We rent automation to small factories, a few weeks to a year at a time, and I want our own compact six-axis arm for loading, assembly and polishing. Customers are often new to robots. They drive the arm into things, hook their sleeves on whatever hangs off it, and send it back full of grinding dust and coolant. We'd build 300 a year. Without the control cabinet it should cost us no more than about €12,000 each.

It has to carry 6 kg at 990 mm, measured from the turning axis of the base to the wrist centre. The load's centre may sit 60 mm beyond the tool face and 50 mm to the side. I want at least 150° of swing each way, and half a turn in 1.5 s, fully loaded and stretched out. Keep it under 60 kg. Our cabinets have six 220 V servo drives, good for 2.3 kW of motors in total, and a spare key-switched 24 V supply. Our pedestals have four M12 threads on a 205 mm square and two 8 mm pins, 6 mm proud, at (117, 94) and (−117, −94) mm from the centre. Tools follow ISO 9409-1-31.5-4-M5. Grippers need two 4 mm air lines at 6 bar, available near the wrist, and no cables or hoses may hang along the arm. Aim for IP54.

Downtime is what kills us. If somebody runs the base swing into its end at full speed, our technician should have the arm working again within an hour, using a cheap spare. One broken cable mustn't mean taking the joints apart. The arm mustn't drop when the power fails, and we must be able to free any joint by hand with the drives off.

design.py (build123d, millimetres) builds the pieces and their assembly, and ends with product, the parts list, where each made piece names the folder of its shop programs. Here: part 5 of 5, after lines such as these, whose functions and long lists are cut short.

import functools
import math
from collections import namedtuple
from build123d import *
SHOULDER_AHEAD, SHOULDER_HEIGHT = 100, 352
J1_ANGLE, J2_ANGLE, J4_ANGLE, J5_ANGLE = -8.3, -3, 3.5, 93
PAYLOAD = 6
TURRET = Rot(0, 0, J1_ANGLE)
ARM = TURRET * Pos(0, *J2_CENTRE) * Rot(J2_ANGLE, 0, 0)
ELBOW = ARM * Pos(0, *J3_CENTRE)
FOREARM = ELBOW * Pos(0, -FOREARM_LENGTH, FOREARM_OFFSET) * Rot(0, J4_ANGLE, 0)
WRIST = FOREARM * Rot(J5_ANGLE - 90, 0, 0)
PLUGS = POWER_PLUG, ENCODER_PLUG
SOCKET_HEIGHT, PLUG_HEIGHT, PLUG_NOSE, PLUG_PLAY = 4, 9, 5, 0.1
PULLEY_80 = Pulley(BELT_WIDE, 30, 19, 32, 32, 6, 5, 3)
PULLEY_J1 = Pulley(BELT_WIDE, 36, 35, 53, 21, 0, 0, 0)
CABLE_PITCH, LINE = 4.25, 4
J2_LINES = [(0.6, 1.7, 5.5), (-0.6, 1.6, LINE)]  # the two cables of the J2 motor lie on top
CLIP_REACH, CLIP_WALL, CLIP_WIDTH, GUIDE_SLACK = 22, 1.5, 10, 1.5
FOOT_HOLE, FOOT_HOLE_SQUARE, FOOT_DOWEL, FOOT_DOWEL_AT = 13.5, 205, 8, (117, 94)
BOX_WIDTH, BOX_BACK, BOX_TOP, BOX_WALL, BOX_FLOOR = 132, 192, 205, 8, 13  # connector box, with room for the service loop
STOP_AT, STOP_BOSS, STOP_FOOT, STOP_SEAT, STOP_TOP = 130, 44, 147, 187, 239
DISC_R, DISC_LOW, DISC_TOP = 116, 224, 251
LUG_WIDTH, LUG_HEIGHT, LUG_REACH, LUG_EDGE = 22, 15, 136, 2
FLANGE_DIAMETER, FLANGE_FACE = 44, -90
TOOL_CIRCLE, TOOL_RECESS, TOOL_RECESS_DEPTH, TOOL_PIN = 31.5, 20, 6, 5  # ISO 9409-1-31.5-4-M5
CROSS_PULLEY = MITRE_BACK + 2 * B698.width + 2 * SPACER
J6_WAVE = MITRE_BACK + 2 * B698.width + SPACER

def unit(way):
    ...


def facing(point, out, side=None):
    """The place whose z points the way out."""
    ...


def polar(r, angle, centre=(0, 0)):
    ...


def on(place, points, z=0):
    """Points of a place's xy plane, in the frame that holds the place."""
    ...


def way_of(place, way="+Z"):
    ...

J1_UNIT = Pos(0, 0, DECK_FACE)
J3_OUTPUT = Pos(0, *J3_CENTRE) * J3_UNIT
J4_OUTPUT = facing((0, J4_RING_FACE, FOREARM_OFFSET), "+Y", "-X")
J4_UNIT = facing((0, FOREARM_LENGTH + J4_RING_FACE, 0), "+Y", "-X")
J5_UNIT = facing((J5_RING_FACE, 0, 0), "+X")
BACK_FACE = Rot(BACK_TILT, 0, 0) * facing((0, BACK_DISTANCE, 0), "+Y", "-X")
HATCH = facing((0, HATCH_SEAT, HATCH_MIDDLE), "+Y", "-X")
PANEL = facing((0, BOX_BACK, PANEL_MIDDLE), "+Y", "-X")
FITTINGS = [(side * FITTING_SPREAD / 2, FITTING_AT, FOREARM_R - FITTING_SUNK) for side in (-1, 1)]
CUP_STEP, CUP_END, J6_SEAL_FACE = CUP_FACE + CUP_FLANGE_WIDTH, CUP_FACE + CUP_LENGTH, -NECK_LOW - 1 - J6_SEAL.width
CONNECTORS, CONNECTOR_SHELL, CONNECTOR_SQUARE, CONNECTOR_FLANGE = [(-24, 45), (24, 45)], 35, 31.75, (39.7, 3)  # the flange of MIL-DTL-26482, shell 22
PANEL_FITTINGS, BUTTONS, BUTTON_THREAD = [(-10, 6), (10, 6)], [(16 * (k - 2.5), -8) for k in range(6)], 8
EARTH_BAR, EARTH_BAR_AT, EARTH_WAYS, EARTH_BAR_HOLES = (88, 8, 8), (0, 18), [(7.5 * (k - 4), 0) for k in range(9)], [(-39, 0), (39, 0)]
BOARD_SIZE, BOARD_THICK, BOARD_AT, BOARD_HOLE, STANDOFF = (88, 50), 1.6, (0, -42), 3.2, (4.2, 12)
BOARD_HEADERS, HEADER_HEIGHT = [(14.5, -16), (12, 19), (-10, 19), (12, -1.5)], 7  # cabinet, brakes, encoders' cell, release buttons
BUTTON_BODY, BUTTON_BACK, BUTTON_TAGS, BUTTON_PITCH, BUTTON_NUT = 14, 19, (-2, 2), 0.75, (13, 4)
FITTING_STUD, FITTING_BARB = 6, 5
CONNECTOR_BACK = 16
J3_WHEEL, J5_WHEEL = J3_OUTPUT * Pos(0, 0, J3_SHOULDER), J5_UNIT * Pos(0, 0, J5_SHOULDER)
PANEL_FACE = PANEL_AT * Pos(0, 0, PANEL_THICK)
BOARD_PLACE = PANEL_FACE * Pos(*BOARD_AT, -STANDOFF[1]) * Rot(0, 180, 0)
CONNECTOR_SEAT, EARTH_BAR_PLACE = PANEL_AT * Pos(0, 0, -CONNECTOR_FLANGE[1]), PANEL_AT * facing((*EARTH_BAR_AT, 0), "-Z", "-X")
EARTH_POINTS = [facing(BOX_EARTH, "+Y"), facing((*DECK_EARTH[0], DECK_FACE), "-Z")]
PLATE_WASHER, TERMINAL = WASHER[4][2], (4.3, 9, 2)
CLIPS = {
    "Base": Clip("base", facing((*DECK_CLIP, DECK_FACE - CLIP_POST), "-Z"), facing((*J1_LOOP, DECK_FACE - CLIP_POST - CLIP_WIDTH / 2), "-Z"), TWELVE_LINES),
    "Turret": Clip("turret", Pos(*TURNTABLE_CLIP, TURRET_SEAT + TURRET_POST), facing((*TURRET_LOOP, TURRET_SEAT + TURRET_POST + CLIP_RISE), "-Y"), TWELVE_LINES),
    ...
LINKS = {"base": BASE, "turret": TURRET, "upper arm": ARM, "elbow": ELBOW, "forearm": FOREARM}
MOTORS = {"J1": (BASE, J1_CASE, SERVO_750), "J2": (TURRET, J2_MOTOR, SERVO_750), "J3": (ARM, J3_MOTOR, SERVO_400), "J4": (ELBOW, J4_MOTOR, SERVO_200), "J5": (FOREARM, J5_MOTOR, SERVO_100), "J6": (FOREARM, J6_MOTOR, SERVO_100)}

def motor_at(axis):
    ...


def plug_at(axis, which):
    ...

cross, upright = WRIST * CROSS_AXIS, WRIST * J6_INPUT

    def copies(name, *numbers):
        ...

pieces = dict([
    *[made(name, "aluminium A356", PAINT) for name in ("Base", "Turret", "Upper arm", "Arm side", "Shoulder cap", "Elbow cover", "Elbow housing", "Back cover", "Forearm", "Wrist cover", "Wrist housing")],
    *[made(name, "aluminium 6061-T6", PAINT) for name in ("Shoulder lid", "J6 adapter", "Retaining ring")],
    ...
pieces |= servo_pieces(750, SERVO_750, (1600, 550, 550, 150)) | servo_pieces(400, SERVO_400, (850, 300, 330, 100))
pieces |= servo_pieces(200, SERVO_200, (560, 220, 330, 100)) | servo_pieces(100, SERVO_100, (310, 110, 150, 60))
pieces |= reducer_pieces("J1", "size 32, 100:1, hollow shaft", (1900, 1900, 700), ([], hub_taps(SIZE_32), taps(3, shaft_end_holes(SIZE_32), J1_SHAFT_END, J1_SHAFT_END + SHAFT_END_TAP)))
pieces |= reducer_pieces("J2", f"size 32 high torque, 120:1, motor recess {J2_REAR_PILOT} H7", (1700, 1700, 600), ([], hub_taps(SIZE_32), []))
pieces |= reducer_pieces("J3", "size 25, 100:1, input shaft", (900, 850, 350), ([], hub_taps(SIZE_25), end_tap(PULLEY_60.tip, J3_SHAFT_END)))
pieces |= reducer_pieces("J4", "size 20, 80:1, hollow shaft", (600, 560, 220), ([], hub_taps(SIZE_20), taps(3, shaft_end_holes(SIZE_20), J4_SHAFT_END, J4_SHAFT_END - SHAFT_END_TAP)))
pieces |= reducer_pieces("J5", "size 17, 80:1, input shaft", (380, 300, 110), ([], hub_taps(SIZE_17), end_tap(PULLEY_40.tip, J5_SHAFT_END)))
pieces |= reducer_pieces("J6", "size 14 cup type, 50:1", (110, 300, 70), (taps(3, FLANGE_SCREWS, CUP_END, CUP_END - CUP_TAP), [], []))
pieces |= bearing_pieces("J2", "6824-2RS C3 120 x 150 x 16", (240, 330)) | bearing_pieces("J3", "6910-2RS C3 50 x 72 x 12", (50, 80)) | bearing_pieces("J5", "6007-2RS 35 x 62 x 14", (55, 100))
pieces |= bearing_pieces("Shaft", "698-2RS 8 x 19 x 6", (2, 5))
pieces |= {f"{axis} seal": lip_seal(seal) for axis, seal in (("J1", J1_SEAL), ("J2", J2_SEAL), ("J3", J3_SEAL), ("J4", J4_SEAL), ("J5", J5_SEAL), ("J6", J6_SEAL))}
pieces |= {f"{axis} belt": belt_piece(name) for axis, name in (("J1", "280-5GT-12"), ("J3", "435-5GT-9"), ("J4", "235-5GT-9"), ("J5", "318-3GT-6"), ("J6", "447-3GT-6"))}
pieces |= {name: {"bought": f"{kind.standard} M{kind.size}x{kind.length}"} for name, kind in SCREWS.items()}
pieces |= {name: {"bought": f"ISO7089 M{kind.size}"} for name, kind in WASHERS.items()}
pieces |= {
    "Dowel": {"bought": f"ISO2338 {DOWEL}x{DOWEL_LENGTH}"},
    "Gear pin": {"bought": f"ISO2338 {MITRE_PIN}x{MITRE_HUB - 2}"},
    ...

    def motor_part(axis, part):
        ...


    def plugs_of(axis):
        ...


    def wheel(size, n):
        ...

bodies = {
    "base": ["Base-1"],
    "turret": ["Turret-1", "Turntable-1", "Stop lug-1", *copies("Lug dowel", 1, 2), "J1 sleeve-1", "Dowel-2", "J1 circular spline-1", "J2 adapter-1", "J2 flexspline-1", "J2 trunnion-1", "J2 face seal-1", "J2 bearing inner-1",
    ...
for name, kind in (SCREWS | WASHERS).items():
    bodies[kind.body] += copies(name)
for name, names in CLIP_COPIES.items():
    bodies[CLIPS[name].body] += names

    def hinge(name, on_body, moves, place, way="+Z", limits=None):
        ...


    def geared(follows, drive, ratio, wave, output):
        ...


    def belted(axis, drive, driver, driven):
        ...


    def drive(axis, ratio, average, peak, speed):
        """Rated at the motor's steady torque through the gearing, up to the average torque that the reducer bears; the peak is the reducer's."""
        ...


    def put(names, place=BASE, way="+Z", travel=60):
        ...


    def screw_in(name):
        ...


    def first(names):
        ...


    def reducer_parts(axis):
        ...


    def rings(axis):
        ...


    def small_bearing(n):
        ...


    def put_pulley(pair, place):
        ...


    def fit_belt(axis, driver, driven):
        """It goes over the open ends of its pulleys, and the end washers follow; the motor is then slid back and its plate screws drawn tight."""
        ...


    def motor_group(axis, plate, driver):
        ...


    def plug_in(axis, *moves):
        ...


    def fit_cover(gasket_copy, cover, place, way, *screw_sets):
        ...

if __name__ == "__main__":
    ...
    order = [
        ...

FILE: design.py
        put("Wrist housing-1", FOREARM, "-Y", 110), put(reducer_parts("J5"), FOREARM, "+X", 50), *screw_in("J5 ring screw"),
        put("J5 hub plate-1", FOREARM, "+X", 40), *screw_in("J5 hub screw"), *screw_in("Hub plate screw"), put_pulley(wheel(40, 2), FOREARM * J5_WHEEL),
        {"group": "cross shaft", "steps": [
            first("Cross shaft-1"), put("Mitre gear-1", cross, "-Z", 20), put("Gear pin-1", cross, "+X", 25), put(small_bearing(1), cross, travel=70), put("Spacer-1", cross), put("Spacer-2", cross),
            put("J5 trunnion-1", cross, travel=70), put(small_bearing(2), cross, travel=40), put("Key-1", cross, "+X", 3)]},
        put("@cross shaft", cross, travel=70), *screw_in("J5 trunnion screw"), put(rings("J5"), cross, travel=40), put_pulley(wheel(40, 4), cross),
        {"group": "J6 nose", "steps": [first("Retaining ring-1"), put("J6 seal-1", upright, "-Z", 30)]},
        {"group": "J6 drive", "steps": [
            first("J6 shaft-1"), put("Mitre gear-2", upright, "-Z", 20), put("Gear pin-2", upright, "+X", 25), put(small_bearing(3), upright), put("Spacer-3", upright), put("J6 adapter-1", upright), put(small_bearing(4), upright, travel=30),
            put("Key-2", upright, "+X", 3), put(reducer_parts("J6"), upright, travel=30), *screw_in("J6 wave screw"), put("@J6 nose", upright, travel=30), *screw_in("J6 ring screw"), put("Tool flange-1", upright, travel=20), *screw_in("Flange screw")]},
        put("@J6 drive", upright, travel=45), *screw_in("J6 adapter screw"), *screw_in("Grease plug"),
        motor_group("J5", "Wrist motor plate-1", wheel(40, 1)), put("@J5 motor", FOREARM, "+X", 125), *screw_in("J5 plate screw"), *fit_belt("J5", wheel(40, 1), wheel(40, 2)), plug_in("J5", ("+Y", 60), ("+Z", 130)),
        motor_group("J6", "Wrist motor plate-2", wheel(40, 3)), put("@J6 motor", FOREARM, "-X", 125), *screw_in("J6 plate screw"), *fit_belt("J6", wheel(40, 3), wheel(40, 4)), plug_in("J6", ("+Y", 25), ("-Z", 130)),
        *fit_cover("Wrist gasket-1", "Wrist cover-1", FOREARM, "+X", "Nose screw", "Right wrist screw"),
        *fit_cover("Wrist gasket-2", "Wrist cover-2", FOREARM, "-X", "Left wrist screw"),
        *fit_cover("Back gasket-1", "Back cover-1", ELBOW * BACK_FACE, "+Z", "Back screw"),
        *fit_cover("Elbow gasket-1", "Elbow cover-1", ARM, "+X", "Right elbow screw"),
        *fit_cover("Elbow gasket-2", "Elbow cover-2", ARM, "-X", "Left elbow screw"),
        *fit_cover("Cap gasket-1", "Shoulder cap-1", ARM, "-X", "Cap screw"),
        *fit_cover("Turret gasket-1", "Turret cover-1", TURRET * HATCH, "+Z", "Turret cover screw"),
        put("Earth terminal-1", EARTH_POINTS[0], travel=10), *screw_in("Earth screw"),
        {"group": "panel", "steps": [
            first("Connector plate-1"), put(copies("Standoff", 1, 2, 3, 4), PANEL, travel=20), put(copies("Brake release button", *range(1, 7)), PANEL, travel=25),
            *[put(nut, PANEL, "-Z", 20) for nut in copies("Button nut", *range(1, 7))], put(copies("Air fitting", 1, 2), PANEL, travel=20),
            put("Earth bar-1", PANEL, "-Z", 10), *screw_in("Earth bar screw"), put("Brake and battery board-1", PANEL, "-Z", 20), *screw_in("Board screw"),
            put(["Power connector-1", "Signal connector-1"], PANEL, "-Z", 25), *screw_in("Connector screw"),
            put("Brake notice-1", PANEL, travel=20), *screw_in("Notice screw")]},
        *fit_cover("Panel gasket-1", "@panel", PANEL, "+Z", "Panel screw"),
    ]

    pressed = [
        ("J1 seal-1", "Deck-1"), ("J2 seal-1", "Upper arm-1"), ("J3 seal-1", "Upper arm-1"), ("J4 seal-1", "Elbow housing-1"), ("J5 seal-1", "Forearm-1"), ("J6 seal-1", "Retaining ring-1"), ("J2 face seal-1", "J2 trunnion-1"),
        *[(f"{axis} bearing inner-1", f"{axis} trunnion-1") for axis in ("J2", "J3", "J5")],
        ("Lug dowel-1", "Turntable-1"), ("Lug dowel-2", "Turntable-1"), ("Stop sleeve-1", "Stop pin-1"), ("J2 grommet-1", "J2 trunnion-1"), ("J3 sleeve-1", "J3 trunnion-1"), ("J4 sleeve-1", "Forearm-1"),
        ("Dowel-1", "Base-1"), ("Dowel-2", "Turntable-1"), ("Gear pin-1", "Cross shaft-1"), ("Gear pin-2", "J6 shaft-1"),
        *[(copy, "Connector plate-1") for copy in copies("Standoff", 1, 2, 3, 4)],
    ]
    latched = [(plug, motor_part(axis, "Stator" if level > -servo.stator else "Encoder")) for axis, (_, _, servo) in MOTORS.items() for plug, level in zip(plugs_of(axis), servo.sockets)]

    # The harness: two rows of lines side by side through the hollow of every joint
    # Each line is a set of loose ETFE cores in a braided sleeve, or an air tube. Between two clips they lie free, in grease: each such stretch is long enough
    # to twist less than 360 degrees a metre, and bends to no less than 7.5 diameters. Where a line doesn't move it bends to 3 diameters.
    # A station is a body, a place (z along the harness, x along its rows) and how fast the rows twist there, in radians a millimetre; a corner is a body, a point of its link and a radius.
    def run(start, corners, end):
        """The stations from one place to another. The first and the last corner lie in line with these, and are given by a distance and a radius."""
        (body, place), (last, goal), (ahead, first_radius), (behind, last_radius) = start, end, corners[0], corners[-1]
        bends = [(body, (place * Pos(0, 0, ahead)).position, first_radius), *[(link, (LINKS[link] * Pos(at)).position, r) for link, at, r in corners[1:-1]], (last, (goal * Pos(0, 0, -behind)).position, last_radius)]
        stations, length = [(body, place, 0)], 0
        for (body, corner, radius), after in zip(bends, [point for _, point, _ in bends[1:]] + [goal.position]):
            way, onward = Vector(way_of(place)), (after - corner).normalized()
            angle, normal = way.get_angle(onward), way.cross(onward).normalized()
            straight, steps = (corner - place.position).length - radius * math.tan(math.radians(angle / 2)), math.ceil(angle / 46)
            centre = place.position + way * straight + normal.cross(way) * radius
            arc = [(body, Pos(centre) * Location((0, 0, 0), tuple(normal), angle * k / steps) * Pos(way * straight - centre) * place, length + straight + radius * math.radians(angle) * k / steps) for k in range(steps + 1)]
            stations += arc[straight < 0.5:]
            _, place, length = arc[-1]
        rest = (goal.position - place.position).length
        stations = stations[:len(stations) - (rest < 0.5)] + [(last, Pos(goal.position - place.position) * place, length + rest)]
        rows = Vector(way_of(place.inverse() * goal, "+X"))
        twist, length = math.atan2(rows.Y, rows.X), length + rest
        return [(body, place * Rot(0, 0, math.degrees(twist) * (1 - math.cos(math.pi * at / length)) / 2), twist * math.pi * math.sin(math.pi * at / length) / (2 * length)) for body, place, at in stations]

    def edge(name, side):
        """Where the harness enters a clip (-1), or leaves it (1)."""
        clip = CLIPS[name]
        return clip.body, LINKS[clip.body] * clip.loop * Pos(0, 0, side * CLIP_WIDTH / 2)

    def between(first, corners, second):
        return run(edge(first, 1), corners, edge(second, -1))

    GATHERED = "base", facing((0, 134, 92), "-Z")  # the lines from the connector plate come together here
    J3_COIL = [((-85, 27, 331), 44), ((-90, 36, 411), 35), ((-93, -38, 411), 35), ((-95, -38, 338), 35), ((-104, 36, 338), 35), ((-104, 36, 397), 40), ((-104, -4, 432), 40)]
    HARNESS = {
        # The service loop hangs in the box, and lets the wired connector plate come out by 150 mm.
        "Base": run(GATHERED, [(52, 26), ("base", (-44, 70, 40), 26), ("base", (-44, 70, 186), 24), (27, 24)], edge("Base", -1)),
        # J1: down, round and up through the sleeve.
        "Turret": between("Base", [(129, 48.5), ("base", (0, -4, 20), 48.5), (46, 46)], "Turret"),
        # J2: under the motor, through the grommet, across the shoulder cap and up the leg.
        "Hub": between("Turret", [(44, 42), ("turret", (-122, -SHOULDER_AHEAD, SHOULDER_HEIGHT - 46), 36), ("upper arm", (-122, 0, 6), 40), (16, 40)], "Hub"),
        "Upper arm": between("Hub", [(58, 60), (28, 60)], "Upper arm"),
        # J3: out by the window, round a full coil under the elbow cover, and slantwise through the sleeve.
        "J3": between("Upper arm", [(30, 44), *[("upper arm", at, r) for at, r in J3_COIL], (40, 39)], "J3"),
        "Elbow": between("J3", [(20, 20), (20, 20)], "Elbow"),
        # J4: through the sleeve, and round a U under the wrist's motors.
        "Forearm": between("Elbow", [(183, 44), ("forearm", (26, 232, -33), 44), ("forearm", (26, 132, -33), 36), (100, 36)], "Forearm"),
        "Wrist": run(edge("Forearm", 1), [(24, 22), (22, 22)], ("forearm", FOREARM * facing((-38, 244, 31), "-Y", "-Z"))),
    }

    def stop(body, place, way):
        return [body, tuple(place.position), way_of(place, way)]

    def by(body, point, way):
        return stop(body, LINKS[body] * Pos(point), way)

    def port(body, place, way):
        return body, place * facing((0, 0, 0), way)

    def laid(stations, aside=Vector()):
        return [stop(body, place * Pos(aside), Vector(0, 0, 1) + Vector(0, 0, twist).cross(aside)) for body, place, twist in stations]

    def line(start, lead, last, column, row, tail, end):
        """From the connector plate by the corners of its lead into the harness, along that to the end of one stretch, and by the corners of its tail to its end."""
        names, aside = list(HARNESS), Vector(column, row) * CABLE_PITCH
        stations = [station for name in names[:names.index(last) + 1] for station in HARNESS[name]]
        body, leaves = edge(last, 1) if last in CLIPS else stations.pop()[:2]
        return laid(run(start, lead, ("base", GATHERED[1] * Pos(aside))))[:-1] + laid(stations, aside) + laid(run((body, leaves * Pos(aside)), tail, end))

    PINS = {"J1": 4, "J2": 2, "J3": 5, "J4": 0, "J5": 1, "J6": 6}  # where each motor's contacts lie, in eighths of a turn

    def from_connector(which, pin):
        return port("base", CONNECTOR_SEAT * Pos(*polar(9, 45 * pin, CONNECTORS[which]), -CONNECTOR_BACK), "-Z")

    def into_plug(body, axis, which, side):
        size, way = PLUGS[which], unit(side)
        return port(body, plug_at(axis, which) * Pos(way.X * size.length / 2, way.Y * size.width / 2, (1 + way.Z) * PLUG_HEIGHT / 2), tuple(-way))

    CABLE_FINISH = "orange rubber", "green rubber"

    def motor_cable(axis, which, d, last, column, row, tail, side):
        start, bend = from_connector(which, PINS[axis]), 3 * d + 1
        x, _, z = start[1].position
        lead = [(bend, bend), ("base", (x, BOX_BACK - 20 - bend, min(z - 2 * bend, STOP_FOOT - 14)), bend), (12, bend)]
        body = CLIPS[last].body if last in CLIPS else "forearm"
        return {"d": d, "finish": CABLE_FINISH[which], "through": line(start, lead, last, column, row, tail, into_plug(body, axis, which, side))}

    def j1_cable(which, d, corners):
        """It has a service loop of its own, to the right of the harness."""
        return {"d": d, "finish": CABLE_FINISH[which], "through": laid(run(from_connector(which, PINS["J1"]), corners, into_plug("base", "J1", which, "-X")))}

    def air_tube(k, tail):
        inlet, outlet = PANEL_FACE * Pos(*PANEL_FITTINGS[k], -FITTING_STUD - FITTING_BARB), FOREARM * Pos(FITTINGS[k]) * Pos(0, 0, -FITTING_STUD - FITTING_BARB)
        return {"d": 4, "finish": "blue plastic", "through": line(port("base", inlet, "-Z"), [(36, 13), (14, 13)], "Wrist", -1, k - 0.5, tail, ("forearm", outlet))}

    def into_header(header, along=0):
        return stop("base", BOARD_PLACE * Pos(header[0] + along, header[1], BOARD_THICK + HEADER_HEIGHT), "-Z")

    def bowed(d, finish, start, end, y):
        """A lead that leaves the connector plate's inside, and turns back to it at the depth y."""
        a, b = Vector(start[1]), Vector(end[1])
        return {"d": d, "finish": finish, "through": [start, by("base", ((a.X + b.X) / 2, y, (a.Z + b.Z) / 2), (b.X - a.X, 0, b.Z - a.Z)), end]}

    def from_bar(k):
        return stop("base", EARTH_BAR_PLACE * Pos(*EARTH_WAYS[k], EARTH_BAR[2]), "+Z")

    def bond(k, corners, point, side):
        """It hangs in a loop as long as the harness's."""
        start = port("base", EARTH_BAR_PLACE * Pos(*EARTH_WAYS[k], EARTH_BAR[2]), "+Z")
        return {"d": 3, "finish": "yellow rubber", "through": laid(run(start, corners, port("base", point * Pos(Vector(0, 0, TERMINAL[2]) + unit(side) * TERMINAL[1] / 2), tuple(-unit(side)))))}

    # Supply rails, all from the controller's cabinet, whose drivers limit each motor's current and trip on overload, and whose stop button cuts the drives and the six brake lines:
    #   220 V three-phase from six servo drivers, by 18 contacts of the power connector and the orange cables:
    #     J1 and J2 4.8 A (14 A peak, 0.75 mm2), J3 2.8 A (8.5 A, 0.5 mm2), J4 1.6 A (5 A, 0.3 mm2), J5 and J6 1 A (3 A, 0.3 mm2)
    #     the cores are ETFE in thin sleeves; cores and contacts are rated for the steady current, and bear the peak for its three seconds
    #   24 V 3 A for the brakes, which draw 2 A together: each driver's relay has a line and a return of its own (12 contacts), by a grey lead to the board,
    #     back by a second, and to its brake by two cores of its orange cable; a 33 V suppressor across each coil lets it close within 20 ms
    #   24 V for release, from a key switch in the cabinet or any spare supply (2 contacts): each button frees one brake while it is held, with the drives off
    #   5 V 0.8 A and a serial pair from each driver to its encoder, by the signal connector and the green cables
    #   3.6 V from the board's lithium cell, with a return of its own, by a third grey lead and two cores of each green cable: it keeps the encoders' turn counts
    #   earth from the power connector's leading contact to the bar, and from a way each to the base, the deck, and a core of each orange cable, for its motor and its link
    #   air at 6 bar by two blue tubes from the connector plate to the forearm
    # The cores from the board and the bar join the orange and green cables behind the connectors; their leads end on the connectors
    cables = [
        j1_cable(0, 5.5, [(18, 18), ("base", (48, 150, 30), 18), ("base", (48, 112, 30), 18), ("base", (52, 84, 150), 18), ("base", (52, 30, 150), 18), (50, 18)]),
        j1_cable(1, 4, [(14, 14), ("base", (34, 146, 29), 14), ("base", (38, 114, 29), 14), ("base", (42, 76, 135), 14), ("base", (42, 30, 135), 14), (60, 14)]),
        motor_cable("J2", 0, 5.5, "Turret", *J2_LINES[0][:2], [(17, 17), ("turret", (-33, -78, 314), 17), ("turret", (-32, -20, 320), 17), (30, 17)], "+Z"),
        motor_cable("J2", 1, 4, "Turret", *J2_LINES[1][:2], [(12, 12), ("turret", (-27, -72, 317), 12), ("turret", (-27, -33, 322), 12), (14, 12)], "+Z"),
        motor_cable("J3", 0, 4.5, "Upper arm", 2, -0.5, [(14, 14), ("upper arm", (-20, -30, 250), 14), (18, 14)], "+X"),
        motor_cable("J3", 1, 4, "Upper arm", 2, 0.5, [(22, 13), (10, 13)], "+Y"),
        motor_cable("J4", 0, 4, "J3", -2, 0.5, [(14, 14), (30, 14)], "+Y"),
        motor_cable("J4", 1, 4, "J3", -2, -0.5, [(22, 12), (6, 12)], "-X"),
        motor_cable("J5", 0, 4, "Wrist", 0, 0.5, [(20, 14), ("forearm", (28, 170, 28), 14), (15, 14)], "-X"),
        motor_cable("J5", 1, 4, "Wrist", 0, -0.5, [(20, 14), ("forearm", (-19, 170, 28), 14), (15, 14)], "-X"),
        motor_cable("J6", 0, 4, "Wrist", 1, -0.5, [(10, 12), (14, 12)], "+X"),
        motor_cable("J6", 1, 4, "Wrist", 1, 0.5, [(10, 12), (16, 12)], "+X"),
        air_tube(0, [(40, 14), ("forearm", (-12.5, 160, 25), 14), (14, 13)]),
        air_tube(1, [(30, 14), ("forearm", (12.5, 160, 25), 14), (14, 13)]),
        *[bowed(4, "grey rubber", stop(*from_connector(which, pin), "+Z"), into_header(header), BOX_BACK - 46) for (which, pin), header in zip(((0, 3), (0, 7), (1, 7)), BOARD_HEADERS)],
        *[bowed(1.5, "grey rubber", stop("base", PANEL_FACE * Pos(x + tag, y, -BUTTON_BACK), "-Z"), into_header(BOARD_HEADERS[3], -(x + 2 * tag) / 3.2), BOX_BACK - 34) for x, y in BUTTONS for tag in BUTTON_TAGS],
        *[bowed(2, "yellow rubber", from_bar(k + 1), stop("base", CONNECTOR_SEAT * Pos(*polar(5 * bool(k), 60 * k, CONNECTORS[0]), -CONNECTOR_BACK), "+Z"), BOX_BACK - 34) for k in range(7)],
        bond(0, [(14, 12), ("base", (55, 166, 30), 12), ("base", (56, 60, 30), 12), (15, 12)], EARTH_POINTS[1], "+X"),
        bond(8, [(22, 10), ("base", (-46, 160, 20), 10), ("base", (-46, 136, 20), 10), (22, 10)], EARTH_POINTS[0], "+X"),
    ]

    product = {
        "name": "Six-axis industrial robot arm, 6 kg, 990 mm",
        "yearly": 300,
        "pieces": pieces,
        "bodies": bodies,
        "joins": [[a, b, "press"] for a, b in pressed] + [[a, b, "snap"] for a, b in latched],
        "joints": [
            hinge("J1", "base", "turret", J1_UNIT, limits=[-170 - J1_ANGLE, 170 - J1_ANGLE]),
            hinge("J2", "turret", "upper arm", ARM, "+X", [-100 - J2_ANGLE, 130 - J2_ANGLE]),
            hinge("J3", "upper arm", "elbow", ELBOW, "+X", [-190, 60]),
            hinge("J4", "elbow", "forearm", FOREARM * J4_UNIT, limits=[-170 - J4_ANGLE, 170 - J4_ANGLE]),
            hinge("J5", "forearm", "wrist", FOREARM, "+X", [-120 - J5_ANGLE, 120 - J5_ANGLE]),
            hinge("J6", "wrist", "flange", upright * Pos(0, 0, CUP_END), limits=[-360, 360]),
            hinge("J1 input", "base", "J1 input", J1_UNIT),
            hinge("J1 rotor", "base", "J1 rotor", motor_at("J1")),
            hinge("J2 rotor", "turret", "J2 rotor", motor_at("J2")),
            hinge("J3 input", "upper arm", "J3 input", ARM * J3_OUTPUT),
            hinge("J3 rotor", "upper arm", "J3 rotor", motor_at("J3")),
            hinge("J4 input", "elbow", "J4 input", ELBOW * J4_OUTPUT),
            hinge("J4 rotor", "elbow", "J4 rotor", motor_at("J4"), "-Z"),
            hinge("J5 input", "forearm", "J5 input", FOREARM * J5_UNIT),
            hinge("J5 rotor", "forearm", "J5 rotor", motor_at("J5")),
            hinge("J6 input", "wrist", "J6 input", upright * Pos(0, 0, J6_WAVE)),
            hinge("J6 cross", "wrist", "J6 cross", cross * Pos(0, 0, CROSS_PULLEY)),
            hinge("J6 rotor", "forearm", "J6 rotor", motor_at("J6")),
        ],
        # With the flexspline held (J1, J2), a strain wave unit gives its ratio and one more, and turns the same way. The mitre gears run in grease.
        "couples": [
            geared("J1 input", "J1", 101, "J1 wave generator-1", "J1 circular spline-1"),
            belted("J1", "J1 input", "Pulley 80-1", "J1 pulley-1"),
            geared("J2 rotor", "J2", 121, "J2 wave generator-1", "J2 circular spline-1"),
            geared("J3 input", "J3", -100, "J3 wave generator-1", "J3 flexspline-1"),
            belted("J3", "J3 input", "Pulley 60-1", "J3 pulley-1"),
            geared("J4 input", "J4", -80, "J4 wave generator-1", "J4 flexspline-1"),
            belted("J4", "J4 input", "Pulley 60-2", "J4 pulley-1"),
            geared("J5 input", "J5", -80, "J5 wave generator-1", "J5 flexspline-1"),
            belted("J5", "J5 input", "Pulley 40-1", "Pulley 40-2"),
            geared("J6 input", "J6", -50, "J6 wave generator-1", "J6 flexspline-1"),
            {"follows": "J6 cross", "drive": "J6 input", "ratio": -1, "between": ["Mitre gear-1", "Mitre gear-2"]},
            belted("J6", "J6 cross", "Pulley 40-3", "Pulley 40-4"),  # this motor also turns one to one with J5, to keep the flange still
        ],
        "drives": [drive("J1", 101 * PULLEY_J1.teeth / PULLEY_80.teeth, 216, 333, 200), drive("J2", 121, 281, 459, 170), drive("J3", 100, 108, 157, 220),
                   drive("J4", 80, 47, 74, 330), drive("J5", 80, 27, 43, 330), drive("J6", 50, 6.9, 18, 500) | {"with": "J5"}],
        "tools": [{"on": "Tool flange-1", "at": tuple((WRIST * Pos(0, 0, FLANGE_FACE)).position), "payload_kg": PAYLOAD}],
        "cables": cables,
        "order": order,
        "show": [
            {"move": {"J1": -55, "J2": 45, "J3": 5, "J4": -4, "J5": -50, "J6": 90}, "seconds": 1.3},
            {"move": {"J2": 58, "J3": 8, "J5": -66}, "seconds": 0.6},
            {"move": {"J1": 20, "J2": 10, "J3": -30, "J4": 80, "J5": -45, "J6": -90}, "seconds": 1.3},
            {"move": {"J1": 125, "J2": 50, "J3": 12, "J4": -4, "J5": -62, "J6": -280}, "seconds": 1.5},
            {"move": {"J1": 0, "J2": 0, "J3": 0, "J4": 0, "J5": 0, "J6": 0}, "seconds": 1.4},
        ],
        "stands": False,
        "mounted": ["Base-1"],  # by four M12 bolts and two dowels of the user's
        "spec": {"grams": 50000, "volts": 220, "watts": 2300, "mates": [["Tool flange-1", f"PCD {TOOL_CIRCLE}"], ["Base-1", f"holes {FOOT_HOLE_SQUARE}"]],
                 # The payload at three times its weight, and the blow on J1's stop from the stretched arm at full speed (110 J): the lug and the base bear it, and the pin is meant to bend under it.
                 "loads": [{"on": "Tool flange-1", "newtons": 30 * PAYLOAD, "way": [0, 0, -1]},
                           {"on": "Stop pin-1", "newtons": 20000, "way": [1, 0, 0], "at": [0, STOP_AT, DISC_LOW + LUG_HEIGHT / 2]},
                           {"on": "Stop lug-1", "newtons": 20000, "way": way_of(TURRET, "+X"), "at": on(TURRET, [(-LUG_WIDTH / 2, 2 - STOP_AT)], DISC_LOW + LUG_HEIGHT / 2)[0]}]},
    }
